**Hand-over after the customer visit: robot vacuum with mop**

The customer is a consumer brand that sells floor-care machines and has them made under contract. It wants a robot that vacuums and wet-mops a flat in one run, for households with pets and little time. Plan for 100,000 a year. It sells in the middle of the market: cost counts in every part, but the top must look clean and closed.

What it must do:
- Turn on the spot in a gap 400 mm wide (soft brushes may reach further) and pass under furniture with 110 mm of clearance.
- Weigh no more than 4.5 kg with water in it.
- Run for 2 hours at its rated 36 W from a 14.4 V battery.
- Drive at 0.25 m/s or more on hard floor, and cross door sills 15 mm high.
- Give at least 4,000 Pa of suction.
- Hold at least 250 ml of dust and 200 ml of water. Both are emptied or filled without tools.
- Map the rooms and find its way in the dark, keep off stairs, steer round shoes and toys, and stop when it touches something from the front or the side.
- Never wet a carpet.

Users turn it over to cut hair out of it. Nothing may fall out then, and hair must be reachable without tools.

It charges on the customer's existing dock, which gives 20 V DC, up to 1.5 A. The dock's two contacts are 80 mm apart, 50 mm behind the robot's front and 9 mm above the floor.

It works indoors on hard floors and low carpet, with dust, hair and drips. It must pass IEC 60335-1 and 60335-2-2.

The customer leaves the construction, processes and suppliers to us.

The designer's answer:

Positions are in mm from the floor under the body's centre: x to the robot's left, y to the rear, z up.

**1. A round body that turns inside its own outline**

A square body cleans corners better, but its corners sweep a circle. To turn within 400 mm it could be only 283 mm wide (400/√2), less than the 302 across our wheel wells. A round body with both wheels on its middle line sweeps only itself: the bumper's front is 177 from the centre, so the circle is 354. The price is the corners. The side brush reaches about 43 past the rim and still leaves about 32 mm of a square corner unswept.

**2. Sight above the deck, touch all round the front**

A camera alone fails in the dark, so a lidar makes the map. It has to see over the body: the lid lies at z 80, the lidar looks out between z 84 and 90, and its cap ends at 97. A low sofa can hit the cap while the bumper runs free, so the cap slides back 1.5 and trips a sensor.

A camera with two line lasers looks for shoes and toys. Six cliff sensors watch for stairs.

The bumper is a floating half ring with 4 of travel. Two springs push it out with 2.8 N, rising to 5 N (0.28 N/mm each, pressed by 5 to 9). A frontal hit trips the sensors after 1.2.

**3. Bin in the middle, water at the rear, battery ahead**

A bin drawn out at the back would take the tank's place, so it lifts out from above, under a hinged lid. Its room is 137 × 59 × 39 = 315 ml; the finger wells in its top take about 13 of that.

The tank forms the rear wall. Its plan is 6,000 mm² and its depth to the filler neck 39, or about 230 ml after the latch's channel.

Two hours at 36 W is 72 Wh. Four 18650 cells give half of that, so the pack has eight: 14.4 V × 5.2 Ah = 75 Wh. It lies across the front and balances the water.

**4. Wheels that follow the floor**

With rigid wheels and a belly at 10, a 15 mm sill would lift the tyres clear. Each wheel therefore hangs on a 54 mm arm with 25 of drop. A spring pulls with about 25 N (0.82 N/mm × 31) on a 23.4 lever, which gives 11 N at the tyre (25 × 23.4/53.4). Together the springs carry 22 N of the robot's 38 N. The arms have about 1 of rise left before their stops, so the rest lies on caster, roller and mop.

- **Speed:** 5,200 rpm through three 4:1 stages is 81 rpm; on a 70 mm tyre that is 0.30 m/s.
- **Torque:** 3 W at 5,200 rpm is 5.5 mN·m, times 64 is 0.35 N·m before losses. We rate the wheel at 0.25 N·m, or 7 N of push each.
- **Bearings:** the tyre overhangs the 8 mm bearing by 10, with 10.5 between bearings. Half the robot's weight, 19 N, loads that bearing with 37 N, which is light for a 688.
- **Teeth:** a blocked wheel at the driver's current limit gives 0.8 N·m, or 48 N on a tooth 4 wide of module 0.7. That is about 57 MPa (form factor 0.3), close to acetal's strength. So the driver cuts out once the motor's encoder has stood still for 0.2 s. That doesn't lower the peak: repeated stalls are to be tested, and the current limit cut if teeth fail.

Arm cases are glass-filled PA6 for stiffness. Acetal and PA6 gears alternate, so unlike plastics mesh.

**5. A roller that floats, and air that follows it**

A fixed roller would dig into carpet or miss hard floor. Its housing pivots 45 ahead of the roller, rises 5 and falls 2.4. A three-fold EPDM bellows joins it to a frame that the bin seals on. The 12 W motor gives 15 mN·m, times 5.8 is 0.089 N·m before losses, against the 0.06 we allow for carpet.

Two finger latches free the guard, and the roller then lifts out for cutting hair. Air goes on through bin, pleated filter, sealed duct and a 5,000 Pa blower to vents in the left rear quarter.

**6. A dragged mop, fed by a pump**

Spinning pads scrub harder but need motors. The present drives, pump and sensors already add up to 45 W if all run at their ratings, without motor losses and the computer, so a plain cloth plate wins. A pump feeds four jets 68 apart through channels of equal length. An ultrasonic sensor under the nose sees carpet 220 ahead of the cloth, time enough to stop the pump and back off before it turns; on the spot the cloth would sweep about 27 past the sensor. A carpet beside the path stays unseen, and the cloth is over 300 wide. So no wet run starts before a run with the mop off has mapped the carpets; where one lane shows carpet and the next doesn't, all between counts as carpet. Wet runs keep the robot's centre 224 from it: 174 for the cloth's reach and 50 for the map's errors. A rug moved since stays at risk, so the camera looks for it too; to be tested. The mop doesn't lift, so carpets are left out of a wet run.

**7. Made at 100,000 a year**

- **Injection moulding** for shells, cases, gears, bin and tank: the volume carries the tools. Walls are mostly 1.6 to 3, with 0.6° of draft; steel shut-offs lean 3.5°.
- **V0 PC-ABS** for chassis, top shell and bottom cover, which enclose the battery and boards. ABS serves for bin, tank and mop.
- **Pressed rubber and silicone** for bellows, exhaust duct and water seals.
- **Stamping** for the nickel-plated brass charging pads and the aluminium cap disc.
- **Cold heading** for the caster's pin and stem; the roller's tube is **sawn** from extruded stock.
- **Coiled and bent stainless wire** for springs and guard wires; **die-cut** foam, rubber and cloth.
- **Bought:** motors, blower, lidar, camera, pump, battery, sensors, three 688 and four 684 bearings, pins, magnets and screws.

**8. Order of assembly, leads and service**

1. Build wheel modules, roller module, bin, tank and top on the bench.
2. Weld the jet strip under the chassis; fit cliff and carpet sensors, caster and wheel modules.
3. Add brush motor, duct, blower, pump, speaker, camera and main board.
4. Fit the roller housing from below, then its inlet frame, the roller and the guard.
5. Fit bin and top, slide on the bumper and close it with its strip.
6. Put in the battery, screw on the bottom cover and fit the side brush.
7. Slide in the tank and clip on the mop.

Leads run to keyed plugs round the board. The lidar's lead has a loop, so the top lifts before it is unplugged. A 3 × 5 silicone hose joins pump and channels. To change the battery, take off the side brush (one screw) and the bottom cover (six).

**9. Check against the brief**

- **Turning in 400 mm:** met, 354. **Height 110:** met, 97.
- **Mass 4.5 kg:** expected, 3.9 plus 0.23 of water = 4.13. That is only 8% under, so it has to be weighed.
- **Two hours at 36 W:** not yet shown. 75/36 = 2.08 h is only 4% over, at nominal capacity; a new pack is to be measured down to its cut-off. There is no reserve for ageing: larger cells are needed if the customer wants one (to be asked). All drives at full rating would end it in under 1.7 h.
- **0.25 m/s:** met at 14.4 V, 0.30. A nearly empty pack gives about 12 V and so 0.248 (0.298 × 12/14.4), just short: the wheel motor needs a faster winding, and that end is to be tested.
- **15 mm sill:** to be tested. The bumper clears it at 16.5, but the caster's roller has a radius of only 12 and can't roll up a square edge. There the sloping fairing round the caster has to slide up; the push this takes is to be worked out against the wheels' 14 N. With the mop on, a narrow sill is missed: the plate's upright front hangs 7 below the belly and catches. It needs a ramp, whose slope is to be worked out.
- **4,000 Pa:** the blower gives 5,000; leakage is to be tested.
- **Dust 250 ml, water 200 ml, no tools:** met, about 300 and 230.
- **Mapping in the dark, stairs, shoes and toys, dry carpets:** sensors are fitted; behaviour is to be tested. Carpets beside the path are left out by the map, with 50 to spare (224 − 174); a rug moved since stays at risk. If the camera misses it, the nose needs a carpet sensor at each side.
- **Vacuuming and mopping in one run:** met on the hard floors of a flat once its carpets are mapped. The carpets need a second run with the mop off, and a strip at least 50 wide beside them stays unmopped. So a flat with carpets misses it: the mop must lift clear of them, or the customer accept two runs, which is still to be asked.
- **Touch:** met from the front. A pure push from the side is a weak spot: the guides surely bring the bumper back only 1.6. The bump sensors therefore trip after 1.2, which leaves 0.4 (1.6 − 1.2); at 2 they would rely on the bumper also turning. To be tested, also for false alarms; if it fails, the guides need a steeper V.
- **Turned over:** lid and loaded bin need about 2 N at the lid's magnets. We estimate that two pairs hold about 5 N; to be tested. So is the fill plug's 0.8 pinhole, which needs a valve if it drips.
- **Hair without tools:** met at the roller; the side brush has a screw and the caster is captive, so missed there. Both must snap in and pull out by hand, and the caster's roller out of its fork; their grip is to be tested in use and with the robot lifted upright off the floor.
- **Dock:** met. The pads are 80 apart, 51.5 behind the front, 18 long and 9 above the floor.
- **Clean, closed top:** met as drawn; lid and front panel make one disc with a seam about 1.1 wide at the top (0.6 at its foot) and no screws in sight.
- **IEC 60335:** to be tested, also with drips on the deck's openings above the main board. **Cost:** not costed; to be priced before release.

**Open points:** the design that follows doesn't yet have
- the mop's ramp,
- a brush and caster that come off by hand,
- a wheel motor that keeps 0.25 m/s on a nearly empty pack,
- a mop that lifts, unless the customer accepts two runs.

All hold up its release, as the brief asks for each.

design.py (build123d, millimetres) builds the pieces and their assembly, and ends with product, the parts list, where each made piece names the folder of its shop programs. Its other words: bodies: what moves as one, the first standing still; joins: how the copies of a body hold; joints: a tree, each at 0 in the pose drawn; stops: copies that meet at the end of a range; couples: gears, screws, belts and cables; rolls: how it runs on the floor; springs: their two ends; cables: drawn only; order: each copy with the way it comes from, and how far; show: about six seconds of the product at work; set: formed after fitting; along: threaded on before the wire is fixed; bends: pressed aside as the other moves; limbs: a latch, tab or flap that bends as part of its piece; yearly: how many are made in a year; spec: the ratings, loads, sizes and flows of such a product; drives: what moves each axis; tools: tool points with their payload. Part 1 of 5:

FILE: design.py
"""It drives toward -y; its left side is +x."""

import math

from build123d import *


# ---- General
WALL, SHELL = 2.0, 2.5  # small mouldings, large ones
DRAFT, SHUT_OFF = 0.6, 3.5  # on the piece, and where steel shuts on steel
ROOT, BIG_ROOT, COVE = 0.8, 1.2, 1.5  # inside corners of small mouldings, of large ones, and between upright walls
SIDES = (1, -1)
BIG_PILOT, BIG_CLEAR, BIG_BOSS = 2.5, 3.2, 6.0  # for 2.9 thread-forming screws
SMALL_PILOT, SMALL_CLEAR, SMALL_BOSS = 1.9, 2.5, 4.6  # for 2.2 thread-forming screws
PRESS, PIN_PRESS = 0.04, 0.02  # bearings, pinions and gear pins are only located by these; shoulders trap them both ways
PIP, PIP_HOLE, SWITCH_PIP = 1.2, 1.3, 3.7  # the pips that keep sensors from turning on their one screw
FORK_BEAM = 15  # from a slot switch's screw to its beam

# ---- Levels above the floor
BELLY = 10
SKIRT = 23
FLOOR_UNDER, FLOOR_TOP = 24, 27
DECK_UNDER, DECK_TOP = 73, 76
LID_UNDER, TOP = 77, 80
HEIGHT = 97

# ---- Outline
BODY_R = 173
SHOULDER_R = 9
LID_R = 165
SEAM_Y, SEAM_R, SEAM_GAP = -34, 64, 0.6
QUARTER_Y = 10.5
TANK_ANGLE = 40
REAR_Y = 72
DECK_FRONT_R, DECK_REAR_R = 158, 163.5
FLOOR_FRONT_R, FLOOR_REAR_R = 164, 169
COVER_FRONT_R, COVER_REAR_R = 165, 171.5
VENT_Y, VENT_Z, VENT_PITCH, VENT_RISE = 62, 46, 3.4, 3.7
VENT_COLUMNS, VENT_ROWS = 11, 5  # to each side of the middle

# ---- Bumper
BUMPER_R, BUMPER_Y, BUMPER_END, BUMPER_TOP = 175, -2, 4.5, 76.5
BUMPER_LEAN, BUMPER_RIM_R = 2, 164
SKIN_ROOT = 0.6  # a small fillet behind the glossy skin, which a larger one would sink
BUMPER_TRAVEL, BUMPER_SIDE, BUMPER_YAW = 4, 2, 0.7  # back, to each side, and the turn of a hit on one side
STRIP_UNDER, STRIP_TOP, STRIP_END = 21.7, 23.7, -20
STRIP_SCREW_R, STRIP_SCREW_ANGLES = 167, (-82, -57, -28.5, 0, 28.5, 57, 82)
WINDOW_ANGLE, WINDOW_LOW, WINDOW_HIGH = 23, 29, 67
PANE_R, PANE_FLAT, PANE_T = 168, 38, 1.5
EYE_Y, EYE_Z, EYE_L, EYE_H = -43, 43, 26, 16
GUIDE_X, GUIDE_Y, GUIDE_D = 78, -131.5, 4  # the pegs that centre it
PUSH_X, PUSH_Y, PUSH_Z, PUSH_PIN = 94, -141, 33, 3.3  # return springs
FLAG_X, FLAG_Y = 158.3, -10
BUMPER_SPRING = dict(wire=0.45, outer=5.5, active_coils=10, free_length=21, fitted_length=16, ends="closed")
PUSH_SEAT = PUSH_Y + BUMPER_SPRING["fitted_length"]

# ---- Turret, buttons, lid
TURRET_Y, TURRET_R, DISC_R = -82, 39.5, 36.5
SLOT_LOW, SLOT_HIGH = 84, 90
LEG_ANGLES, LEG_W, LEG_T, FOOT_R, FOOT_T = (30, 150, 270), 6, 3.5, 44.5, 2
CAP_TRAVEL, CAP_PEG, CAP_SEAT = 1.5, 5, DECK_UNDER - 0.2  # the cap gives when it is struck
CAP_SPRING, CAP_SPRING_Z = dict(wire=0.3, outer=3, active_coils=8, free_length=11, fitted_length=9, ends="closed"), 74.4
CAP_SWITCH_Y, CAP_SWITCH_SEAT = -148, 71.5
BUTTON_X, BUTTON_R = 62, 9
BUTTON_TRAVEL, BUTTON_PLAY, BUTTON_RIM = 0.3, 0.4, 1.2  # a button lies on its switch, with play beyond both ends of the stroke
BUTTON_LOW = DECK_TOP + BUTTON_TRAVEL + BUTTON_PLAY
BUTTON_SEAT = BUTTON_LOW + BUTTON_RIM + BUTTON_PLAY
LIDAR_EAR, LIDAR_SEAT = 29, 70
HINGE_X, HINGE_Y, HINGE_Z, HINGE_W, HINGE_PIN, HINGE_PIN_L, LID_ANGLE = 70, -48, 74, 20, 3, 30, 92
HINGE_PLAYS = (0.3, 1)  # to each side of an arm: the left one places the lid, and the right one floats on its pin
NECK_IN, NECK_OUT, HINGE_KEY, HINGE_END = 15, 19.8, 24, 28  # from the pin: the arm's neck, its locating groove and its end
LID_MAGNETS, LID_MAGNET_SINK = [(s * 40, 135) for s in SIDES], 0.7  # two pairs, unlike poles facing, keep the lid shut when the robot is turned over
PANEL_SCREWS = [(s * x, y) for x, y in ((118, -52), (64, -134), (HINGE_X - 17, -39), (HINGE_X + 17, -39)) for s in SIDES]
PANEL_SEAT, PANEL_CLEAR, PANEL_CUP = 72.5, 2.9, 5.6  # the holes leave room for the shrinkage of two large mouldings

# ---- Wheels
WHEEL_X, WHEEL_R, WHEEL_W, RIM_R, TREAD_R, TREAD_BLOCKS = 123, 35, 20, 30, 33, 18
ARM_X, ARM_SLOPE, ARM_SWING = 134, 8.5, 29
ARM_RISE = 1  # the arms give this much further, so the weight that their springs leave lies on caster and mop
PINION, GEAR = 12, 48  # teeth of all three stages, 64 to 1
MODULES = (0.5, 0.6, 0.7)
SHIFT, BACKLASH, PRESSURE_ANGLE = 0.3, 0.2, 20
STATIONS = [sum(m * (PINION + GEAR) / 2 for m in MODULES[:k]) for k in range(4)]
ARM_L = STATIONS[-1]
ARM_HULL = ((0, 15), (ARM_L, 19.7))
ARM_SCREWS = [(-10.5, 0), (41.6, 17), (41.6, -17)]
PIVOT_Y = -ARM_L * math.cos(math.radians(ARM_SLOPE))
PIVOT_Z = WHEEL_R + ARM_L * math.sin(math.radians(ARM_SLOPE))
CASE_WALL, CASE_RIM, CASE_H, CUP_SEAT, CUP_FLOOR = 1.6, 11.5, 13.5, 9.6, 11.3
LOW_GEARS, HIGH_GEARS = (2.2, 6.2), (6.8, 10.8)  # the two planes of a gear case
GEAR_PIN, GEAR_PIN_L, GEAR_PIN_AT = 2, 14, -1.4
MOTOR_370 = dict(r=12.2, length=30.8, boss=6.4, boss_high=1.4, holes=8.5, screw=3, pitch=0.5, shaft=2)
MOTOR_385 = dict(r=13.8, length=38, boss=10, boss_high=2, holes=8, screw=2.5, pitch=0.45, shaft=2.3)
MOTOR_R, ROLLER_MOTOR_PAD, SHAFT_FLAT, PINION_STOP = MOTOR_370["r"], 0.6, 0.4, 7.2
JOURNAL_R, TRUNNION_R = 13.9, 4
LEVER_R, LEVER_HALF, LEVER_ANGLE, LEVER_T = 23.5, 3.2, 96, 3
VANE_R, VANE_ANGLE = 22.5, 130.5  # it leaves the drop switch's beam after 21 of the wheel's 25 mm
# The wheel spring is drawn between lever and post; its hooks reach 6 further, into the lever's eye and round the post
WHEEL_SPRING = dict(wire=1, outer=8, active_coils=31, free_length=45, fitted_length=70, ends="hooks")  # hooked on, 11 N at the tyre and 8 N when it hangs
WELL_IN, WELL_STEP, WELL_OUT, WELL_FRONT, WELL_KNEE, WELL_BACK = 109, 136.5, 151, -71, 23, 40
ROOF_UNDER, ROOF_TOP = 58.3, 60.3
WELL_EARS = [(122, -75.5), (116, 44.5), (155.5, 15)]
MODULE_SCREWS, MODULE_PINS = [(128.2, -75.5), (124.5, 44.5)], [(116, -75.5), (130, 44.5)]  # they close each wheel module on the bench
LEVER_X = ARM_X + CASE_H - LEVER_T / 2
SPRING_Y = PIVOT_Y + LEVER_R * math.cos(math.radians(LEVER_ANGLE)) + 4.3
SPRING_Z = PIVOT_Z + LEVER_R * math.sin(math.radians(LEVER_ANGLE))
DROP_SWITCH_Y, SADDLE_FRONT = -74.4, -64

# ---- Caster
CASTER_Y, SOCKET_R, FORK_R, CASTER_TRAIL, CASTER_R, CASTER_W = -131, 23.5, 22.5, 9, 12, 22
FORK_TOP, STEM_SEAT, SLEEVE_TOP, STEM_D, STEM_L = 27, 34, 45, 4, 19
CASTER_PIN, CASTER_PIN_HALF, CASTER_PIN_HEAD = 3, 15.5, 4.4
CASTER_GATE, CASTER_GATE_TOP = (4.7, 0), CASTER_W / 2 - 0.6  # a pad that keeps the gate's vestige off the fork

# ---- Roller
ROLLER_Y, ROLLER_R, ROLLER_X0, ROLLER_X1 = -26, 19, -79, 89
TUBE_R, BLADES, BLADE_TWIST = 11, 4, 40
TROUGH_R, TROUGH_X0, TROUGH_X1 = 21.8, -84, 105
FLANGE_UNDER, FLANGE_TOP, FLANGE_FRONT, FLANGE_BACK = 14, 16, -51.2, 14.5
FLOAT_X, FLOAT_Y, FLOAT_Z, FLOAT_R, FLOAT_ANGLE = 75, -71, 20, 2.5, 6.4  # 5 at the roller
FLOAT_DROP, FLOAT_TAIL = 3, 10  # 2.4 below the floor at the roller, until the tails of its arms meet the chassis
FORK_LOW, PIVOT_SCREWS = 16.6, [(s * (FLOAT_X + 10.5), FLOAT_Y) for s in SIDES]
TAIL_STOP = FLOAT_Z + FLOAT_R + FLOAT_TAIL * math.sin(math.radians(FLOAT_DROP))
FLOAT_STOP = FLOAT_Z + (FLANGE_BACK - FLOAT_Y) * math.sin(math.radians(FLOAT_ANGLE)) + (FLANGE_TOP - FLOAT_Z) * math.cos(math.radians(FLOAT_ANGLE))
CHUTE_X0, CHUTE_X1, CHUTE_LOW, CHUTE_HIGH, CHUTE_END = -24, 34, 28, 45, 1.9
FOLDS, FOLD_FRONT, FOLD_R, FOLD_DEPTH, FOLD_T, CUFF_L = 3, 0.6, 1.2, 7, 0.85, 2.6  # the bellows
FOLD_BACK = FOLD_FRONT + (4 * FOLDS - 2) * FOLD_R
PORT_X0, PORT_X1, PORT_LOW, PORT_STEP = CHUTE_X0 - 10, CHUTE_X1 + 10, 18.5, 56  # the notch in the bin well that takes the inlet frame
PORT_SCREWS, PORT_BOSS_L = [(PORT_X0 - 4, 14), (PORT_X1 + 4, 14)], 8
DRIVE_TILT = 38
DRIVE_STAGES = ((0.5, PINION, 62), (0.8, 24, 27))  # module and teeth, 5.8 to 1
DRIVE_STATIONS = [sum(m * (a + b) / 2 for m, a, b in DRIVE_STAGES[:k]) for k in range(3)]
DRIVE_HULL = tuple(zip(DRIVE_STATIONS, (15, 18.2, 13.5)))
DRIVE_SCREWS = [(-10.5, 0), (32, 14.6), (32, -14.6)]
DRIVE_EARS = [(ROLLER_Y + s * 27, FLOAT_Z) for s in SIDES]
SQUARE, SQUARE_PLAY = 6, 0.05
GUARD_X0, GUARD_X1, GUARD_FRONT, GUARD_BACK, GUARD_LOW, GUARD_T = -103, 105.5, -53, 15, 3.6, 1.6
MOUTH_X0, MOUTH_X1, MOUTH_FRONT, MOUTH_BACK = -80, 90, -43.5, -9
WIRE_XS, WIRE_YS, WIRE_Z, WIRE_D = (-24, 34), (-46.5, -6.8), 2.6, 1
WIRE_SEAT = 9.5
LATCH_XS, LATCH_Y, LATCH_SEAT = (50, -40), 7, 11
SKID_XS, SKID_Y, SKID_SEAT = (-85, 94), -10.5, 2.2
IDLE_X = ROLLER_X1 + 1.8

# ---- Side brush
BRUSH_X, BRUSH_Y, BRUSH_R, BRUSH_ARM, BRUSH_HUB_R, BRUSH_ANGLES = -111.5, -91, 75, 43, 14, (66, 186, 306)
BRUSH_MOTOR_AT, BRUSH_EARS = (-88, -92), [(-100, -73), (-100, -110)]
TUFT_Z, TUFT_SLOPE = 2.8, 10  # free, the tips would stand 3.6 below the floor
SWELL_AT = (-100, -89)

# ---- Underside
COVER_SCREWS = [(s * x, y) for x, y in ((65, -120), (91, -61), (124.5, 50)) for s in SIDES]
COVER_SEAT = 14.4
CLIFFS = [(s * x, y) for x, y in ((55, -146), (143, -65), (155, 35.5)) for s in SIDES]
CLIFF_LOW, CLIFF_HIGH, CLIFF_EAR = 17, 22, 9
CARPET_AT, CARPET_SEAT, CARPET_D = (-30.5, -147), 16.6, 14
PLUG_HOLE = 7.5  # a sensor's plug passes it
PAD_X, PAD_Y, PAD_W, PAD_L, PAD_T, PAD_SEAT, PAD_TAB = 40, -125.5, 17, 18, 0.4, 9.4, 6
CONTACTS, CONTACT_SEAT = [(s * PAD_X, PAD_Y + PAD_L / 2 - 2.6) for s in SIDES], 17
PAD_FOLD, PAD_FOLD_L = BELLY + SHELL + 0.1, 4.5
SUMP_X, SUMP_FRONT = 104, 16

# ---- Inside
WEB_FRONT, WEB_BACK, WEB_TOP = 50, 52.5, 65  # the cross wall beside the bin well
BULKHEADS = [(-90, 90, -114.5, -112, 53), (88.7, 91.2, -113, -64, 53), (68, 97, -65.2, -62.7, 53), (-97, -68, -65.2, -62.7, 53), (-74.5, -72, 71, 127, 65),
             (75, 108, SUMP_FRONT, SUMP_FRONT + 2.2, 55), (-108, -75, SUMP_FRONT, SUMP_FRONT + 2.2, 55), (102, 160, WEB_FRONT, WEB_BACK, WEB_TOP), (-160, -102, WEB_FRONT, WEB_BACK, WEB_TOP)]  # x, x, y, y and top
BATTERY_L, BATTERY_W, BATTERY_Y, BATTERY_Z, BATTERY_ROOF = 133, 38, -81.5, 12.8, 52.2  # eight 18650 cells
PLUG_AT, PLUG_EAR, PLUG_SEAT, LEAD_HOLE = (80, -107), (80, -98), 18, (109, -96)
BOARD_X, BOARD_FRONT, BOARD_BACK, BOARD_Z, BOARD_T = 96, -119, -58, 56, 1.6
BOARD_SCREWS = [(s * x, y) for x, y in ((90, -113), (90, -64), (41, -113)) for s in SIDES]
BOARD_PROPS = [(s * 54, TURRET_Y) for s in SIDES]  # under the buttons
POSTS, POST_SEAT, POST_TOP = [(44, -127), (-44, -127), (112, 57), (-141, 63), (-92, 113), (12, 113)], 63.7, 66
CAMERA_SCREWS, CAMERA_Z = [(s * 32, -135) for s in SIDES], 38
WALL_SENSOR_AT, WALL_SENSOR_PIP = (-156, -28), (-154.5, -41)
BUMP_SWITCH_Y, BUMP_TRIP = 3.2, 1.2  # the flags reach the beams after 1.2, as a push from the side surely gives only 1.6
BIN_X, BIN_FRONT, BIN_SPLIT, BIN_BACK, BIN_LOW, BIN_HIGH = 73, 19.5, 60.5, 68.5, 12, 75
BIN_SIDE, BIN_WALL, BIN_CORNER, GRIP_X, GRIP_W, GRIP_DEPTH = 70.4, 1.6, 12, 10, 18, 11
DOOR_FACE, DOOR_HOOK_Y, DOOR_TAB, DOOR_LIFT = BIN_SPLIT + 1, 44, 7, 5
DOOR_PIVOT, DOOR_EAR_X, DOOR_PIN, DOOR_PIN_L = (55, 14.2), 68.3, 2, 6
DOOR_ANGLE = 180 - 2 * math.degrees(math.atan2(DOOR_PIVOT[1] - BIN_LOW, DOOR_FACE - DOOR_PIVOT[0]))
FILTER_X, FILTER_LOW, FILTER_HIGH = 38, 30, 64
FAN_AT, FAN_R, FAN_Z, DUCT_TOP = (96, 95), 30, 45.5, 43.4
DUCT_FRONT, DUCT_X, PLENUM_TOP = 69.9, FILTER_X + 4, FILTER_HIGH + 6
FAN_EARS, FAN_H, SNOUT_L, SNOUT_W = [(65, 110), (130, 92)], 21, 36, 18
EXHAUST_Y0, EXHAUST_Y1, EXHAUST_LOW, EXHAUST_T, MUFFLER_T = 54.2, 87.8, 29.6, 1.5, 5  # the duct's mouth on the vents
DUCT_EARS, DUCT_SEAT = [(-49, 80), (46, 109.5), (121, 77)], 33.5
PUMP_X, PUMP_Y, PUMP_EAR, PUMP_SEAT, OUTLET_Z = -48, 102, 16, 32, 35
DRIP_AT, DRIP_TOP, NIPPLE, NIPPLE_BORE = (0, 95), 34, 3.6, 1.8  # for a 3 x 5 hose
JET_PITCH, JET_Y, JET_D, CHANNEL_W, CHANNEL_LOW, CHANNEL_TOP = 68, 90, 0.8, 1.6, FLOOR_UNDER + 0.3, FLOOR_UNDER + 1.4
JET_STRIP_T, JET_TIP = 1.2, 21
JETS = [(k * JET_PITCH / 2, JET_Y) for k in (-3, -1, 1, 3)]
MAGNET_D, MAGNET_T, MAGNET_SINK, MAGNET_Z = 6, 1, 0.9, 33
BIN_MAGNET_X, TANK_MAGNET_X, MOP_MAGNET_AT, HALL_EAR = -58, -64, (-15, 118.5), 7
SPEAKER_R, SPEAKER_ANGLE, SPEAKER_SEAT = 167.5, 13.6, 31  # behind the front end of the vents
SPEAKER_EARS = [(-16.5, s * 6.5) for s in SIDES]

# ---- Tank and mop
TANK_X, TANK_FRONT, TANK_LOW, TANK_HIGH = 104, 128, FLOOR_TOP + 0.1, DECK_UNDER - 0.15
TANK_LATCH_X, TANK_LATCH_SEAT, TANK_BARB_Y = 21, 68, 160.5
LATCH_RIB, LATCH_RIB_YS = 1.4, (TANK_FRONT + 3, TANK_FRONT + 7)
FILL_AT, FILL_R, FILL_SEAT = (50, 144), 6, 70.5
CLOTH_T, MOP_FRONT, MOP_TOP, MOP_NOTCH, MOP_BLOCK = 2, 73, 22.7, 71, 36
TAPE_T = 1
MOP_LOW = CLOTH_T + TAPE_T
MOP_PEGS, MOP_PEG_D = [(135, 84), (-135, 84), (0, 150)], 4
CATCH_X, CATCH_PAD = 43, 53
CATCH_T, CATCH_ROOT, CATCH_HOOK, CATCH_LOW, CATCH_HIGH = 3, 86, 120, 12.5, 19
WELD_WALL, WELD_SKIRT = 2.5, 1.3  # the tank's rear wall above and below the ledge that its floor is welded to


# ======== Sketches and features


def rect(x0, x1, y0, y1, r=0):
    with BuildSketch() as s:
        with Locations(((x0 + x1) / 2, (y0 + y1) / 2)):
            if r:
                RectangleRounded(abs(x1 - x0), abs(y1 - y0), r)
            else:
                Rectangle(abs(x1 - x0), abs(y1 - y0))
    return s.sketch


def disc(r, x=0, y=0):
    with BuildSketch() as s:
        with Locations((x, y)):
            Circle(r)
    return s.sketch


def poly(points):
    """A polygon; a third number rounds that corner."""
    with BuildSketch() as s:
        Polygon(*[p[:2] for p in points], align=None)
        for p in points:
            if len(p) > 2 and p[2]:
                fillet(s.vertices().sort_by_distance((p[0], p[1], 0))[0], p[2])
    return s.sketch


def polar(r, angle, x=0, y=0):
    return x + r * math.cos(math.radians(angle)), y + r * math.sin(math.radians(angle))


def hull(circles, inset=0):
    """The outline drawn tight round circles (place along x, radius)."""
    rings = [(x, r - inset) for x, r in circles]
    leans = [math.degrees(math.acos((a[1] - b[1]) / (b[0] - a[0]))) for a, b in zip(rings, rings[1:])]
    with BuildSketch() as s:
        with BuildLine():
            for k, (x, r) in enumerate(rings):
                start, end = 180 if k == 0 else leans[k - 1], leans[k] if k < len(leans) else 0
                CenterArc((x, 0), r, start, end - start)
                if k < len(leans):
                    Line(polar(r, end, x), polar(rings[k + 1][1], end, rings[k + 1][0]))
            mirror(about=Plane.XZ)
        make_face()
    return s.sketch


def teeth(module, count, shift, driven=False):
    """An involute wheel with a tooth toward +x, or, if driven, with a gap toward -x."""
    angle, pitch = math.radians(PRESSURE_ANGLE), module * count / 2
    base, root, tip = pitch * math.cos(angle), pitch - (1.25 - shift) * module, pitch + (0.9 + shift) * module

    def half(r):
        roll = math.acos(min(base / r, 1))
        return math.degrees((math.pi / 2 + 2 * shift * math.tan(angle) - BACKLASH / 2) / count + math.tan(angle) - angle - math.tan(roll) + roll)

    flank, step, edges = (root, (max(root, base) + tip) / 2, tip), 360 / count, []
    for k in range(count):
        at = k * step + (180 + step / 2) * driven
        up, down = ([polar(r, at + way * half(r)) for r in flank] for way in (-1, 1))
        edges += [Edge.make_three_point_arc(*up), Edge.make_line(up[-1], down[-1]), Edge.make_three_point_arc(*down[::-1])]
        edges.append(Edge.make_line(down[0], polar(root, at + step - half(root))))
    return Sketch([Face(Wire(edges))])


def raised(sketch, z0, z1, lean=DRAFT, plane=Plane.XY):
    """The sketch extruded from z0 to z1 of a plane, its sides leaning in toward z1."""
    solids = []
    for face in sketch.faces():
        with BuildPart() as p:
            extrude(Pos(0, 0, z0) * face, amount=z1 - z0, dir=(0, 0, 1))
            if lean:
                draft([f for f in p.faces() if abs(f.normal_at().Z) < 0.5], Plane((0, 0, z0), z_dir=(0, 0, z1 - z0)), lean)
        solids.append(plane.location * p.part.solid())
    return solids[0] if len(solids) == 1 else Part(solids)


def turned(profile, x=0, y=0, plane=Plane.XY):
    """A profile of (radius, height) revolved about the plane's normal at x, y."""
    with BuildPart() as p:
        revolve(Plane.XZ * poly(profile), Axis.Z)
    return plane.location * Pos(x, y) * p.part.solid()


def slope(height, lean=DRAFT):
    return abs(height) * math.tan(math.radians(lean))


def peg(at, d, z0, z1, lean=DRAFT, plane=Plane.XY):
    """A round boss or core pin, d across at its tip z1."""
    return turned([(0, z0), (d / 2 + slope(z1 - z0, lean), z0), (d / 2, z1), (0, z1)], *at, plane)


def bore(at, d, z0, z1, lean=DRAFT, plane=Plane.XY):
    """A hole, d across at its mouth z0, with a lead-in chamfer."""
    lead = math.copysign(0.3, z1 - z0)
    return turned([(0, z0), (d / 2 + 0.3, z0), (d / 2, z0 + lead), (d / 2 - slope(z1 - z0, lean), z1), (0, z1)], *at, plane)


def pilot(at, d, z0, z1):
    """A locating pin with a cone at its tip z1."""
    r, cone = d / 2, z1 - math.copysign(d / 3, z1 - z0)
    return turned([(0, z0), (r, z0), (r - slope(cone - z0), cone), (r / 2, z1), (0, z1)], *at)


def rod(at, d, z0, z1, plane=Plane.XY):
    return peg(at, d, z0, z1, 0, plane)


def slab(x0, x1, y0, y1, z0, z1, r=0):
    return raised(rect(x0, x1, y0, y1, r), z0, z1, 0)


def at_level(shape, z, axis=Axis.Z):
    """The edges that lie flat at this height."""
    return [e for e in shape.edges() if all(abs(v.dot(axis.direction) - z) < 0.01 for v in e.positions((0, 0.3, 1)))]


def rounded(shape, z, r=ROOT, axis=Axis.Z):
    """The shape with a radius all round its face at this height."""
    return shape.solid().fillet(r, at_level(shape, z, axis))


def roots(walls, z, floor, r=ROOT, way=1, plane=Plane.XY):
    """The fillets at the feet of walls that stand on a floor of this plan, or, with way -1, hang under it."""
    plate, band, feet = rod(ORIGIN, 600, z, z - way), raised(floor, z, z + 1.5 * way * r, 0), []
    for wall in [plane.location.inverse() * s for shape in walls for s in shape.solids()]:
        stood = (plate + (wall & rod(ORIGIN, 600, z, z + 2 * way * r))).solid()
        feet += (stood.fillet(r, ShapeList(at_level(stood, z)).sort_by(SortBy.LENGTH)[:-1]) & band).solids()
    return [plane.location * foot for foot in feet]


def upright(edges):
    return [e for e in edges if abs((e % 0.5).Z) > 0.99 and e.length > 6]


def coves(wall, *others):
    """Upright walls in one, with a fillet up each corner where the next meets them."""
    for other in others:
        both = (wall + other).solid()
        wall = both.fillet(COVE, [e for e in upright(both.edges()) if max(s.distance_to(e @ 0.5) for s in (wall, other)) < 0.001])
    return wall


def cut(*tools):
    add([s for t in tools for s in t.solids()], mode=Mode.SUBTRACT)


def join(*shapes):
    add([s for t in shapes for s in t.solids()])


def keep(shape):
    add(shape, mode=Mode.INTERSECT)


ACROSS = Plane.YZ  # sketch in (y, z), heights along +x
LENGTHWISE = Plane.XZ  # sketch in (x, z), heights along -y
ORIGIN = (0, 0)
STRIP_SCREWS = [polar(STRIP_SCREW_R, a - 90) for a in STRIP_SCREW_ANGLES]
FEET = [polar(FOOT_R, a, 0, TURRET_Y) for a in LEG_ANGLES]
LIDAR_SCREWS = [(a * LIDAR_EAR, TURRET_Y + b * LIDAR_EAR) for a in SIDES for b in SIDES]
CLIFF_PLACES = [Pos(x, y) * Rot(0, 0, math.degrees(math.atan2(y, x))) for x, y in CLIFFS]
CLIFF_SCREWS = [tuple((place * Pos(-CLIFF_EAR, 0)).position)[:2] for place in CLIFF_PLACES]
CLIFF_LEADS = [tuple((place * Pos(0, -9.5 * math.copysign(1, x))).position)[:2] for place, (x, y) in zip(CLIFF_PLACES, CLIFFS)]
PUMP_SCREWS = [(PUMP_X + s * PUMP_EAR, PUMP_Y) for s in SIDES]
HALL_PLACES = [Pos(BIN_MAGNET_X, REAR_Y + 0.3) * Rot(0, 0, 180), Pos(TANK_MAGNET_X, TANK_FRONT - 3.5), Pos(*MOP_MAGNET_AT) * Pos(0, 1.5)]
HALL_SCREWS, HALL_PIPS = ([tuple((place * Pos(0, -y)).position)[:2] for place in HALL_PLACES] for y in (HALL_EAR, 1.5))
SPEAKER_PLACE = Rot(0, 0, SPEAKER_ANGLE) * Pos(SPEAKER_R, 0)
SPEAKER_SCREWS = [tuple((SPEAKER_PLACE * Pos(*at)).position)[:2] for at in SPEAKER_EARS]


# ======== Outer shells


def flank(inset=0, radius=BODY_R, low=SKIRT, top=DECK_TOP, shoulder=SHOULDER_R, y=0, lean=DRAFT):
    """The drum of the body with its rounded shoulder, or the room inside it."""
    r = radius - inset
    return turned([(0, low), (r - math.copysign(slope(low - SKIRT, lean), low - SKIRT), low), (r - slope(top - inset - SKIRT, lean), top - inset, shoulder - inset), (0, top - inset)], 0, y)


def tank_sector(margin=0):
    return poly([ORIGIN, polar(300, TANK_ANGLE + margin), polar(300, 180 - TANK_ANGLE - margin)])


def vents():
    """The exhaust field: holes in the middle, dimples that fade round them."""
    tools = []
    for i in range(-VENT_COLUMNS, VENT_COLUMNS + 1):
        for k in range(-VENT_ROWS, VENT_ROWS + 1):
            y, z = VENT_Y + i * VENT_PITCH, VENT_Z + k * VENT_RISE
            skin = math.sqrt((BODY_R - slope(z - SKIRT)) ** 2 - y * y)
            rank = min(VENT_COLUMNS - abs(i), VENT_ROWS - abs(k))
            if (i + k) % 2 == 0 and abs(i) + abs(k) < VENT_COLUMNS + VENT_ROWS:
                tools.append(peg((y, z), min(1.6 + 0.8 * rank, 3), skin + 3, skin - (5 if rank else 0.9), 1, ACROSS))
    return tools


def bin_mouth():
    return rect(-BIN_X - 0.5, BIN_X + 0.5, SUMP_FRONT + WALL + 0.2, REAR_Y - WALL, 2)


def turret_room(grow=0):
    return peg((0, TURRET_Y), 2 * (TURRET_R - WALL + grow), DECK_UNDER - 1, SLOT_LOW - 1.6 + grow)


def leg_places():
    return [Pos(0, TURRET_Y) * Rot(0, 0, a) for a in LEG_ANGLES]


def quarters():
    """The two sectors between bumper and tank."""
    return raised(rect(-200, 200, QUARTER_Y, 200) - tank_sector(), DECK_TOP + 0.1, SKIRT - 1)


def leg_notches():
    """Each leaves its leg the cap's travel; the rear two stop it there."""
    half = LEG_W / 2 + slope(SLOT_HIGH - SLOT_LOW)
    shifts = [CAP_TRAVEL * math.cos(math.radians(a)) for a in LEG_ANGLES]
    sides = [(min(shift - half, -half - 0.3), max(shift + half, half + 0.3)) for shift in shifts]
    return [at * raised(rect(30, 42, *side), SLOT_LOW, DECK_TOP, -DRAFT / 10) for at, side in zip(leg_places(), sides)]


def spring_pockets():
    """They hold the cap's springs behind its rear pegs; a ramp squeezes each as it is pressed in."""
    (_, y), r = FEET[0], CAP_SPRING["outer"] / 2 + 0.1
    seat, low = y + CAP_PEG / 2 + CAP_SPRING["fitted_length"], CAP_SPRING_Z - r
    side = poly([(y + 6, low), (seat, low), (seat, CAP_SPRING_Z + 0.3), (seat + 2.4, DECK_TOP), (y + 6, DECK_TOP)])
    return [raised(side, x - r, x + r, 0, ACROSS) for x, _ in FEET[:2]]


def cap_slots():
    """Ways through the deck for the cap's pegs, its springs and its flag."""
    r, spring = CAP_PEG / 2, CAP_SPRING["outer"] / 2 + 0.1
    ways = [rect(x - r - 0.2, x + r + 0.2, y - r, y + r + CAP_TRAVEL + 0.3, r) for x, y in FEET] + [rect(x - spring, x + spring, y, y + 6) for x, y in FEET[:2]]
    return raised(Sketch() + ways + rect(-1.4, 1.4, CAP_SWITCH_Y + 13.8, FEET[2][1]), DECK_UNDER - 2, DECK_TOP, 0)


def lid_magnet_pockets(face, way):
    return [rod(at, MAGNET_D + 0.1, face, face + way * LID_MAGNET_SINK) for at in LID_MAGNETS]


def make_top_shell():
    with BuildPart() as p:
        add(flank())
        cut(flank(SHELL, low=SKIRT - 1))
        keep(quarters())
        deck = disc(DECK_FRONT_R) + (disc(DECK_REAR_R) & rect(-200, 200, QUARTER_Y + 0.1, 200))
        # Two lugs stop the bumper's upper rim
        deck += [disc(BUMPER_RIM_R - 0.05, 0, BUMPER_Y + BUMPER_TRAVEL) & rect(s * 45, s * 60, -200, -100) for s in SIDES]
        join(raised(deck, DECK_UNDER, DECK_TOP, 0))
        # Returns that close the gap behind the bumper
        returns = [raised(rect(s * 161, s * 180, QUARTER_Y + 0.2, QUARTER_Y + 2.4), DECK_TOP - 1, FLOOR_TOP + 0.4) for s in SIDES]
        join(*[r & flank(WALL / 2) for r in returns])
        cut(*vents())
        # Ribs under the middle of the deck
        join(*[raised(rect(x - 0.9, x + 0.9, -42, 12), DECK_UNDER, POST_TOP) for x in range(-30, 50, 25)], *[raised(rect(-34, 49, y - 0.9, y + 0.9), DECK_UNDER, POST_TOP) for y in range(-38, 12, 22)])
        # Bin opening with a lead-in
        cut(raised(bin_mouth(), DECK_UNDER, DECK_TOP, 0), raised(bin_mouth(), DECK_TOP - 1.2, DECK_TOP, -35))
        # Collar round the lidar, notched for the legs of the cap
        join(peg((0, TURRET_Y), 2 * TURRET_R, DECK_TOP, SLOT_LOW))
        cut(turret_room(), rod((0, TURRET_Y), 67, DECK_TOP, SLOT_LOW))
        cut(*leg_notches())
        # Screw bosses, button guides and hinge beds
        buttons = [(s * BUTTON_X, TURRET_Y) for s in SIDES]
        join(*[peg(at, BIG_BOSS, DECK_UNDER, POST_TOP) for at in POSTS],
             *[peg(at, SMALL_BOSS + 0.4, DECK_UNDER, LIDAR_SEAT) for at in LIDAR_SCREWS],
             *[raised(rect(x - 3, x + 3, y + 6, y + 13), DECK_UNDER, CAP_SPRING_Z - 3) for x, y in FEET[:2]],
             raised(rect(-2.4, 2.4, CAP_SWITCH_Y - 2.4, CAP_SWITCH_Y + 6, 2), DECK_UNDER, CAP_SWITCH_SEAT),
             *[peg(at, PANEL_CUP + 3.3, DECK_UNDER, PANEL_SEAT - 1.8) for at in PANEL_SCREWS],
             *[peg(at, 8, DECK_UNDER, 69) for at in buttons],
             *[slab(s * HINGE_X - HINGE_PIN_L / 2 - 1.7, s * HINGE_X + HINGE_PIN_L / 2 + 1.7, HINGE_Y - 3.6, HINGE_Y + 3.6, DECK_UNDER - 2.5, DECK_UNDER) for s in SIDES])
        cut(*[bore(at, BIG_PILOT, POST_TOP, DECK_TOP - 1.6) for at in POSTS],
            *[bore(at, SMALL_PILOT, LIDAR_SEAT, DECK_TOP) for at in LIDAR_SCREWS],
            cap_slots(), *spring_pockets(), bore((0, CAP_SWITCH_Y), SMALL_PILOT, CAP_SWITCH_SEAT, DECK_TOP), rod((0, CAP_SWITCH_Y + SWITCH_PIP), PIP_HOLE, CAP_SWITCH_SEAT, DECK_UNDER + 0.5),
            *[bore(at, PANEL_CUP, DECK_TOP, PANEL_SEAT) for at in PANEL_SCREWS],
            *[bore(at, 5.1, 69, DECK_TOP) for at in buttons],
            *[slab(s * HINGE_X - HINGE_W / 2 - play, s * HINGE_X + HINGE_W / 2 + play, HINGE_Y - 4.5, HINGE_Y + HINGE_END + 2, 70, DECK_TOP) for s, play in zip(SIDES, HINGE_PLAYS)],
            slab(-10, 10, TANK_BARB_Y - 5, TANK_BARB_Y + 0.1, DECK_UNDER, DECK_TOP), *lid_magnet_pockets(DECK_TOP, -1))
        cut(*[rod(at, PANEL_CLEAR, 70, PANEL_SEAT) for at in PANEL_SCREWS],
            *[slab(s * HINGE_X - HINGE_PIN_L / 2 - 0.2, s * HINGE_X + HINGE_PIN_L / 2 + 0.2, HINGE_Y - HINGE_PIN / 2 - 0.05, HINGE_Y + HINGE_PIN / 2 + 0.05, HINGE_Z - HINGE_PIN / 2, DECK_TOP) for s in SIDES])
    return p.part


def crown():
    """The disc that lid and front panel make together."""
    return turned([(0, LID_UNDER), (LID_R, LID_UNDER), (LID_R - 0.1, TOP, 2), (0, TOP)])


def before_seam(shift):
    """All that lies ahead of the seam, which bows round the turret."""
    with BuildSketch() as s:
        add(rect(-200, 200, -200, SEAM_Y + shift) + disc(SEAM_R + shift, 0, TURRET_Y))
        fillet([v for v in s.vertices() if abs(v.X) < 100], 30 - shift)
    return s.sketch


def swell(drop=0):
    """The rise of the front panel toward the turret."""
    return turned([(0, LID_UNDER), (63, LID_UNDER), (63, TOP - 0.15 - drop), (50, TOP + 0.5 - drop, 40), (42.6, 83 - drop, 1.5), (0, 83 - drop)], 0, TURRET_Y)


def make_front_panel():
    with BuildPart() as p:
        add(crown())
        join(swell())
        cut(turned([(0, LID_UNDER), (53, LID_UNDER), (48.5, 78.3), (44, 80), (0, 80)], 0, TURRET_Y))
        keep(raised(before_seam(-SEAM_GAP / 2), LID_UNDER, 90, 10))
        cut(rod((0, TURRET_Y), 2 * (TURRET_R + 1.3), 70, 90))
        cut(*[turned([(0, 70), (BUTTON_R + 2, 70), (BUTTON_R + 2, BUTTON_SEAT), (BUTTON_R + 0.25, BUTTON_SEAT), (BUTTON_R + 0.25, TOP - 0.5),
                       (BUTTON_R + 1.2, TOP + 0.6), (0, TOP + 0.6)], s * BUTTON_X, TURRET_Y) for s in SIDES])
        # Screw bosses, and pads that keep the hinge pins in their beds
        join(*[peg(at, SMALL_BOSS, LID_UNDER, PANEL_SEAT) for at in PANEL_SCREWS],
             *[slab(s * HINGE_X + t * (HINGE_W / 2 + 1.5), s * HINGE_X + t * (HINGE_W / 2 + 3.2), HINGE_Y - 1.2, HINGE_Y + 1.2, HINGE_Z + HINGE_PIN / 2, LID_UNDER) for s in SIDES for t in SIDES])
        cut(*[bore(at, SMALL_PILOT, PANEL_SEAT, LID_UNDER + 0.8) for at in PANEL_SCREWS])
    return p.part


def make_lid():
    with BuildPart() as p:
        add(crown())
        cut(raised(before_seam(SEAM_GAP / 2), 70, 90, 0), *lid_magnet_pockets(LID_UNDER, 1))
        # Ribs that it rests on, and that locate the hinge arms
        join(raised((disc(150) - disc(148.8)) & rect(-200, 200, -10, 140), DECK_TOP, LID_UNDER, 0),
             *[slab(s * HINGE_X + t * (HINGE_W / 2 + 0.15), s * HINGE_X + t * (HINGE_W / 2 + 1.5), HINGE_Y + NECK_OUT, HINGE_Y + HINGE_END, DECK_TOP + 0.3, LID_UNDER) for s in SIDES for t in SIDES],
             *[slab(s * HINGE_X - HINGE_W / 2 - 1, s * HINGE_X + HINGE_W / 2 + 1, HINGE_Y + HINGE_KEY - 0.7, HINGE_Y + HINGE_KEY + 0.7, DECK_TOP + 0.3, LID_UNDER) for s in SIDES])
    return p.part


def make_hinge_arm():
    """A swan neck that lifts the lid's edge over the front panel."""
    under, half = LID_UNDER - HINGE_Z, 2.3
    stop = math.degrees(math.atan2(under, SEAM_Y - SEAM_GAP / 2 - HINGE_Y) - math.asin(half / math.hypot(under, SEAM_Y - SEAM_GAP / 2 - HINGE_Y)))
    spoke = Rot(0, 0, stop - LID_ANGLE - 0.2)
    neck = (disc(NECK_OUT) - disc(NECK_IN)) & (spoke * rect(0, 30, -half, 30) + rect(0, 30, -5, under)) & rect(-30, 30, -30, under)
    with BuildPart() as p:
        add(raised(neck + spoke * rect(0, NECK_IN + 2, -half, half) + disc(2.8) + rect(NECK_IN + 1, HINGE_END, under - 4, under), -HINGE_W / 2, HINGE_W / 2))
        cut(bore(ORIGIN, HINGE_PIN + 0.5, HINGE_W / 2, -HINGE_W / 2, 0.5), raised(rect(HINGE_KEY - 0.75, HINGE_KEY + 0.75, under - 0.8, under + 1), -HINGE_W / 2, HINGE_W / 2, -DRAFT))
    return p.part


def make_button():
    """Its stem rests on the switch on the main board; its rim keeps it under the panel."""
    tip, rim = BOARD_Z + BOARD_T + 5, BUTTON_LOW + BUTTON_RIM
    with BuildPart() as p:
        add(turned([(0, tip), (2.15, tip), (2.35, rim), (7.6, rim), (7.65, BUTTON_LOW), (10.6, BUTTON_LOW), (10.6, rim),
                    (BUTTON_R, rim), (BUTTON_R - 0.05, TOP - 0.3, 0.5), (6, TOP - 0.6, 20), (0, TOP - 0.6)]))
    return p.part


def leg_sector(reach=50):
    return raised(rect(30, reach, -LEG_W / 2, LEG_W / 2), SLOT_HIGH, DECK_TOP)


def make_turret_cap():
    """It slides back on its three feet when it is struck; pegs hold it in the deck, and the front one carries the flag for its switch."""
    inner, beam = TURRET_R - LEG_T, CAP_SWITCH_Y + FORK_BEAM - TURRET_Y
    with BuildPart() as p:
        add(turned([(0, SLOT_HIGH), (TURRET_R, SLOT_HIGH), (TURRET_R - 1.6, HEIGHT, 1), (0, HEIGHT)]))
        cut(turned([(0, SLOT_HIGH), (TURRET_R - WALL, SLOT_HIGH), (TURRET_R - 3.2, HEIGHT - 2.4, 1), (0, HEIGHT - 2.4)]),
            rod(ORIGIN, 2 * DISC_R + 0.4, HEIGHT - 0.5, HEIGHT))
        leg = leg_sector() & turned([(inner, SLOT_HIGH), (TURRET_R, SLOT_HIGH), (TURRET_R + 0.15, DECK_TOP), (inner + 0.15, DECK_TOP)])
        root = raised(rect(30, 50, -LEG_W / 2, LEG_W / 2), SLOT_HIGH, HEIGHT - 2, -DRAFT) & turned([(inner, SLOT_HIGH), (TURRET_R - 1, SLOT_HIGH), (TURRET_R - 2.4, HEIGHT - 2), (inner - 0.4, HEIGHT - 2)])
        foot = raised(poly([(TURRET_R - 1.2, -2.8), (FOOT_R + 2.8, -2.8, 2.7), (FOOT_R + 2.8, 2.8, 2.7), (TURRET_R - 1.2, 2.8)]), DECK_TOP, DECK_TOP + FOOT_T, 0)
        join(*[Rot(0, 0, a) * s for a in LEG_ANGLES for s in (leg, root, foot, peg((FOOT_R, 0), CAP_PEG - 0.1, DECK_TOP, CAP_SEAT))])
        join(raised(rect(-1, 1, beam - CAP_TRAVEL / 2, -FOOT_R), DECK_TOP, DECK_UNDER + 0.2), raised(rect(-0.95, 0.95, beam - CAP_TRAVEL / 2, beam + 1.5), DECK_UNDER + 0.2, CAP_SWITCH_SEAT - 5))
        cut(*[bore(polar(FOOT_R, a), SMALL_PILOT, CAP_SEAT, DECK_TOP + FOOT_T) for a in LEG_ANGLES])
    return p.part


def make_cap_disc():
    with BuildPart() as p:
        extrude(disc(DISC_R), amount=0.5)
    return p.part


def bumper_drum(inset=0, low=STRIP_TOP):
    return flank(inset, BUMPER_R, low, BUMPER_TOP, 6, BUMPER_Y, BUMPER_LEAN)


def behind_pane(inset=0):
    """The plan of all that lies behind the face of the dark window."""
    return disc(PANE_R - inset, 0, BUMPER_Y) & rect(-200, 200, BUMPER_Y - math.sqrt(PANE_R**2 - PANE_FLAT**2) + inset, 200)


def window_funnel(grow=0):
    """The recess of the front window: radial cheeks, round corners and a sloping sill."""
    with BuildPart() as p:
        ends = [(reach, reach * math.tan(math.radians(WINDOW_ANGLE)) + grow, grow + (reach - 165) / 50) for reach in (185, 145)]
        loft([LENGTHWISE.offset(reach - BUMPER_Y) * rect(-w, w, WINDOW_LOW - h, WINDOW_HIGH + h, 7 + grow) for reach, w, h in ends], ruled=True)
        cut(turned([(0, 0), (BUMPER_R + 3, 0), (BUMPER_R + 3, WINDOW_LOW - 0.8 - grow), (PANE_R - 5, WINDOW_LOW + 4 - grow), (0, WINDOW_LOW + 4 - grow)], 0, BUMPER_Y))
    return p.part


def eye(grow=0):
    return rect(EYE_Y - EYE_L / 2 - grow, EYE_Y + EYE_L / 2 + grow, EYE_Z - EYE_H / 2 - grow, EYE_Z + EYE_H / 2 + grow, EYE_H / 2 + grow - 0.5)


def eye_opening():
    return raised(eye(), -BUMPER_R, -160, 4, ACROSS)


def front_half():
    return raised(rect(-200, 200, -200, BUMPER_END), BUMPER_TOP + 0.1, SKIRT)


def make_bumper():
    with BuildPart() as p:
        add(bumper_drum())
        cut(bumper_drum(SHELL, SKIRT), rod((0, BUMPER_Y), 2 * BUMPER_RIM_R, 60, 90))
        keep(front_half())
        # The brow over the window thickens outward, so that the lifter behind it draws
        brow = turned([(BUMPER_RIM_R, BUMPER_TOP - 1), (BUMPER_RIM_R, BUMPER_TOP - SHELL - 0.05), (170.2, BUMPER_TOP - SHELL - 0.45), (168.8, BUMPER_TOP - 1)], 0, BUMPER_Y)
        join(brow & slab(-74, 74, -200, 0, 60, 90))
        join((window_funnel(WALL) & bumper_drum(WALL / 2)) - raised(behind_pane(), 0, 90, 0))
        fillet(p.edges(Select.NEW), SKIN_ROOT)
        # Bosses for the screws of the lower strip
        for angle, at in zip(STRIP_SCREW_ANGLES, STRIP_SCREWS):
            top = BUMPER_TOP - 1 if angle else WINDOW_LOW + 2.4
            web = Rot(0, 0, angle - 90) * raised(rect(STRIP_SCREW_R, 180, -1.15, 1.15), top, STRIP_TOP)
            join(web & bumper_drum(WALL / 2))
            if angle:
                fillet(upright(p.edges(Select.NEW)), SKIN_ROOT)
            join(peg(at, SMALL_BOSS, top, STRIP_TOP))
        # A pair of ribs for each spring, with cheeks that seat its end
        seat = PUSH_Y + slope(BUMPER_TOP - 1 - PUSH_Z)
        for s, t in [(s, t) for s in SIDES for t in SIDES]:
            rib = poly([(s * PUSH_X + t * x, seat + y) for x, y in ((1, -15), (1, 0), (2.5, 0), (2.5, 1.1), (4.5, 1.1), (4.5, -15))])
            join(raised(rib, BUMPER_TOP - 1, PUSH_Z - 4) & bumper_drum(WALL / 2))
        cut(window_funnel(), eye_opening(), *[bore(at, SMALL_PILOT, STRIP_TOP, STRIP_TOP + 5.6) for at in STRIP_SCREWS])
    return p.part

def niches(grow=0):
    """The two wedge-shaped niches that the line lasers shine through."""
    r = PANE_T / 2 + grow
    plan = [(PANE_FLAT + 1 - grow, -170, 0), (PANE_FLAT + 5 - grow, -157 + grow, r), (PANE_FLAT + 8 + grow, -157 + grow, r), (PANE_FLAT + 16 + grow, -170, 0)]
    return [raised(poly([(s * x, y, r) for x, y, r in plan]), 30, 70, 0) & raised(rect(-80, 80, 35 - grow, 63 + grow), 170, 150, 6, LENGTHWISE) for s in SIDES]


def make_front_window():
    with BuildPart() as p:
        add(raised(behind_pane(), 20, 80, 0))
        cut(raised(behind_pane(PANE_T), 20, 80, 0))
        keep(raised(rect(-67.5, 67.5, WINDOW_LOW + 2.7, WINDOW_HIGH + 1.7, 6), 145, 180, DRAFT, LENGTHWISE))
        join(*[n & raised(behind_pane(PANE_T / 2), 20, 80, 0) for n in niches(PANE_T)])
        fillet([e for e in upright(p.edges()) if abs(e.center().X) < 60 and abs(e.center().X) > PANE_FLAT + 0.5 and e.center().Y < -158], PANE_T / 2)
        cut(*niches())
    return p.part


def make_side_window():
    with BuildPart() as p:
        add(raised(eye(-0.6), -150, -BUMPER_R, DRAFT, ACROSS) & (bumper_drum(SHELL - 0.8) - bumper_drum(SHELL + 0.6, SKIRT)))
        join(raised(eye(1.5), -150, -BUMPER_R, DRAFT, ACROSS) & (bumper_drum(SHELL) - bumper_drum(SHELL + 1.2, SKIRT)))
    return p.part


def make_bumper_strip():
    """It closes the bumper from below; two pegs centre it, and two flags stop it and trip the switches."""
    ring = (disc(BUMPER_R - 2.2, 0, BUMPER_Y) - disc(166.5)) & rect(-200, 200, -200, FLAG_Y + 4)
    tabs = [rect(s * GUIDE_X - 5, s * GUIDE_X + 5, -152, GUIDE_Y + 8, 2) & disc(170) for s in SIDES]
    tabs += [rect(s * (FLAG_X - 4), s * 170, FLAG_Y - 6, FLAG_Y + 4) for s in SIDES]
    with BuildPart() as p:
        extrude(Plane.XY.offset(STRIP_UNDER) * (ring + tabs + [disc(3.2, *at) for at in STRIP_SCREWS]), amount=STRIP_TOP - STRIP_UNDER)
        rim = turned([(BUMPER_R - 5, STRIP_TOP), (BUMPER_R, STRIP_TOP), (BUMPER_R - 0.3, 19, 4), (BUMPER_R - 2, 16.5), (BUMPER_R - 3.2, 16.5),
                      (BUMPER_R - 3.35, STRIP_UNDER, 1), (BUMPER_R - 5, STRIP_UNDER)], 0, BUMPER_Y)
        join(rim & raised(rect(-200, 200, -200, STRIP_END), STRIP_TOP + 0.1, 16, 20))
        join(*[pilot((s * GUIDE_X, GUIDE_Y), GUIDE_D, STRIP_TOP, FLOOR_TOP + 2) for s in SIDES],
             *[raised(rect(s * FLAG_X - 1.5, s * FLAG_X + 1.5, FLAG_Y - 2, FLAG_Y + 2), STRIP_TOP, FLOOR_TOP + 6) for s in SIDES])
        cut(*[rod(at, SMALL_CLEAR, STRIP_UNDER, STRIP_TOP) for at in STRIP_SCREWS])
    return p.part


def dish(lift=0):
    """All that lies above the underside of the bottom cover, with the swelling over the side brush."""
    with BuildPart() as p:
        add(turned([(0, BELLY + lift), (149, BELLY + lift, 45), (176, 22.9 + lift), (176, 40), (0, 40)]))
        bump = turned([(0, 7.5 + lift), (23, 7.5 + lift, 20), (36, 11 + lift), (40, 22 + lift), (0, 22 + lift)], *SWELL_AT)
        join(bump & turned([(0, 5), (141, 5 + lift), (166, 23 + lift), (0, 30)]))
        # The fairing that leads the slope of the nose round the caster
        join(turned([(0, BELLY + 0.1 + lift), (SOCKET_R + 4, BELLY + 0.1 + lift, 8), (SOCKET_R + 14, 19 + lift), (SOCKET_R + 14, 30), (0, 30)], 0, CASTER_Y))
    return p.part


def guard_outline(grow=0):
    x0, x1, front, back = GUARD_X0 - grow, GUARD_X1 + grow, GUARD_FRONT - grow, GUARD_BACK + grow
    return poly([(x0, front + 11), (x0 + 20, front), (x1 - 21, front), (x1, front + 11), (x1, back - 4), (x1 - 12, back - 4), (x1 - 12, back),
                 (x0 + 20, back), (x0 + 20, back - 4), (x0, back - 4)])


def wheel_opening(s):
    return poly([(s * x, y, r) for x, y, r in ((110.8, -46.5, 2), (147.4, -46.5, 3), (149, -34, 40), (149, 21, 4), (134.5, 21, 2), (134.5, 39, 2), (110.8, 39, 2))])


def cover_cups(grow=0):
    return [peg(at, 6.2 + 2 * grow, BELLY - 2, COVER_SEAT - 1.8 + grow) for at in COVER_SCREWS]


def make_bottom_cover():
    plan = (disc(COVER_FRONT_R) + (disc(COVER_REAR_R) & rect(-200, 200, QUARTER_Y, 200))) & rect(-200, 200, -200, REAR_Y)
    above = dish(WALL / 2)
    with BuildPart() as p:
        add(dish())
        cut(dish(SHELL))
        keep(raised(plan, 0, SKIRT - 0.2, 0))
        cut(slab(-200, 200, -200, QUARTER_Y, STRIP_UNDER - 2.1, SKIRT))
        # Rear wall, and collars round caster, carpet sensor and cliff sensors
        join(raised(rect(-200, 200, REAR_Y - 1.8, REAR_Y - 0.05) & disc(COVER_REAR_R - 2), BELLY, SKIRT - 0.3) & above,
             peg((0, CASTER_Y), 2 * (SOCKET_R + 1.8), BELLY, FLOOR_UNDER - 0.2) & above,
             peg(CARPET_AT, 15, BELLY, CARPET_SEAT) & above,
             *[(at * raised(rect(-6.5, 6.5, -14.6, 14.6, 3.2), BELLY, CLIFF_HIGH - 2)) & above for at in CLIFF_PLACES],
             *[peg(at, 9.4, BELLY + 1, COVER_SEAT) for at in COVER_SCREWS],
             *[raised(rect(s * PAD_X - 11, s * PAD_X + 11, PAD_Y - 12, PAD_Y + 12, 1.5), BELLY + 0.5, PAD_SEAT, 25) for s in SIDES])
        # Ribs under the bumper's tabs and the battery
        join(*[raised(rect(s * GUIDE_X - 0.8, s * GUIDE_X + 0.8, GUIDE_Y - 2, GUIDE_Y + 7), BELLY, STRIP_UNDER - 0.1) & above for s in SIDES],
             *[raised(rect(s * FLAG_X - 0.8, s * FLAG_X + 0.8, FLAG_Y - 4, FLAG_Y + 6), BELLY, STRIP_UNDER - 0.1) & above for s in SIDES],
             *[slab(x - 1.5, x + 1.5, BATTERY_Y - 16, BATTERY_Y + 16, BELLY + 1, BATTERY_Z) for x in (-45, 0, 45)])
        front = GUARD_FRONT - 1.6
        middle = poly([(-SUMP_X - 0.3, 90), (-SUMP_X - 0.3, front + 11), (GUARD_X0 + 19, front), (GUARD_X1 - 20, front), (GUARD_X1 + 0.8, front + 11),
                       (GUARD_X1 + 0.8, GUARD_BACK - 3), (SUMP_X + 0.3, GUARD_BACK - 3), (SUMP_X + 0.3, 90)])
        cut(raised(middle, BELLY - 1, 30, -DRAFT), *[raised(wheel_opening(s), 0, 30, 0) for s in SIDES],
            rod((BRUSH_X, BRUSH_Y), 2 * BRUSH_HUB_R + 2, 0, 30),
            peg((0, CASTER_Y), 2 * SOCKET_R, 30, 5), peg(CARPET_AT, 12, 30, 5),
            peg((0, CASTER_Y + 5), 2 * SOCKET_R - 10, BELLY - 0.2, BELLY + 1, 78),
            *[at * raised(rect(-5, 5, -13.1, 13.1, 2), BELLY, 30, -DRAFT) for at in CLIFF_PLACES], *cover_cups(),
            slab(-50, 50, -94, -63, 0, BELLY + 0.3, 3),
            *[slab(s * PAD_X - PAD_TAB / 2 - 0.1, s * PAD_X + PAD_TAB / 2 + 0.1, PAD_Y + t * (PAD_L / 2 + 0.3), PAD_Y + t * (PAD_L / 2 - 0.9), 0, 20) for s in SIDES for t in SIDES])
        cut(*[rod(at, BIG_CLEAR, BELLY, COVER_SEAT) for at in COVER_SCREWS])
        # A baffle between the sender and the receiver of each cliff sensor
        join(*[(at * raised(rect(-5.8, 5.8, -0.85, 0.85), BELLY, CLIFF_HIGH - 2.2)) & above for at in CLIFF_PLACES])
    return p.part


PAD_HIGH = PAD_FOLD - PAD_SEAT + 2 * PAD_T


def charge_pad(folded):
    """A contact plate with two tabs, which pass through the bottom cover and are folded over it."""
    half, t = PAD_L / 2, PAD_T
    if folded:
        tab = [(half, PAD_HIGH, 2 * t), (half - PAD_FOLD_L, PAD_HIGH, 0), (half - PAD_FOLD_L, PAD_HIGH - t, 0), (half - t, PAD_HIGH - t, t)]
    else:
        tip = PAD_HIGH + PAD_FOLD_L - (4 - 0.75 * math.pi) * t
        tab = [(half, tip, 0), (half - t, tip, 0)]
    side = [(half, 0, 2 * t), *tab, (half - t, t, t)]
    with BuildPart() as p:
        add(raised(poly(side + [(-y, z, r) for y, z, r in side[::-1]]), -PAD_TAB / 2, PAD_TAB / 2, 0, ACROSS))
        extrude(rect(-PAD_W / 2, PAD_W / 2, 2 * t - half, half - 2 * t, 1), amount=t)
    return p.part


def make_charge_pad():
    return charge_pad(True)


def make_battery_pad():
    """Foam that holds the pack still."""
    with BuildPart() as p:
        extrude(rect(-50, 50, -8, 8, 2), amount=2)
    return p.part


# ======== Chassis but for its belly


def well_plan(s, grow=0, front=WELL_FRONT, knee=0):
    corners = ((WELL_IN - grow, front - grow, 3 + grow), (WELL_OUT + grow, front - grow, 3 + grow), (WELL_OUT + grow, WELL_KNEE + grow, 4 + grow),
               (WELL_STEP + grow, WELL_KNEE + grow, knee), (WELL_STEP + grow, WELL_BACK + grow, 3 + grow), (WELL_IN - grow, WELL_BACK + grow, 3 + grow))
    return poly([(s * x, y, r) for x, y, r in corners])


def battery_plan(grow=0):
    x, y = BATTERY_L / 2 + 0.8 + grow, BATTERY_W / 2 + 0.7 + grow
    return rect(-x, x, BATTERY_Y - y, BATTERY_Y + y, 2 + grow)


def battery_room(grow=0):
    """Its long upper edges slope with the pack, clear of the pins under the main board."""
    y, top, bevel = BATTERY_W / 2 + 1 + grow, BATTERY_ROOF + grow, 6 + 0.6 * grow
    side = poly([(BATTERY_Y + s * dy, z) for s in SIDES for dy, z in ((y, 0), (y, top - bevel), (y - bevel, top))[::s]])
    room = (raised(battery_plan(grow), FLOOR_UNDER - 0.5, top) & raised(side, -100, 100, 0, ACROSS)).solid()
    return room if grow else room.fillet(ROOT, [e for e in room.edges() if abs(e.center().X) > BATTERY_L / 2 - 2 and e.center().Z > top - bevel])


def chassis_rooms(grow=0):
    """The hollows that open downward: battery well, caster dome and the bores of the posts."""
    low, roof = FLOOR_UNDER - 0.5, STEM_SEAT + 0.8 + grow
    dome = rounded(peg((0, CASTER_Y), 2 * (SOCKET_R + grow), low, roof), roof, BIG_ROOT + grow)
    return [battery_room(grow), dome, *[peg(at, 6.6 + 2 * grow, low, POST_SEAT + grow) for at in POSTS]]


def under_pins(top):
    """The windows in the floor under the pins that carry the bumper's springs; their three free sides lean."""
    spread = slope(PUSH_Z - FLOOR_UNDER, SHUT_OFF) + 0.1
    half = PUSH_PIN / 2 + spread
    return [raised(rect(s * PUSH_X - half, s * PUSH_X + half, PUSH_SEAT - 6 - spread, PUSH_SEAT + 2), FLOOR_UNDER, top, SHUT_OFF)
            & raised(rect(-200, 200, -200, PUSH_SEAT + 0.2), FLOOR_UNDER, top) for s in SIDES]


def guide_window(x):
    """A V toward the front: the springs draw the bumper's peg into it, and a hit from the side lifts it out."""
    r = GUIDE_D / 2 + 0.3
    half, tip, back = r + BUMPER_SIDE, GUIDE_Y - r * math.sqrt(2), GUIDE_Y + r + BUMPER_TRAVEL
    return poly([(x, tip, r), (x + half, tip + half, 1), (x + half, back, 1), (x - half, back, 1), (x - half, tip + half, 1)])
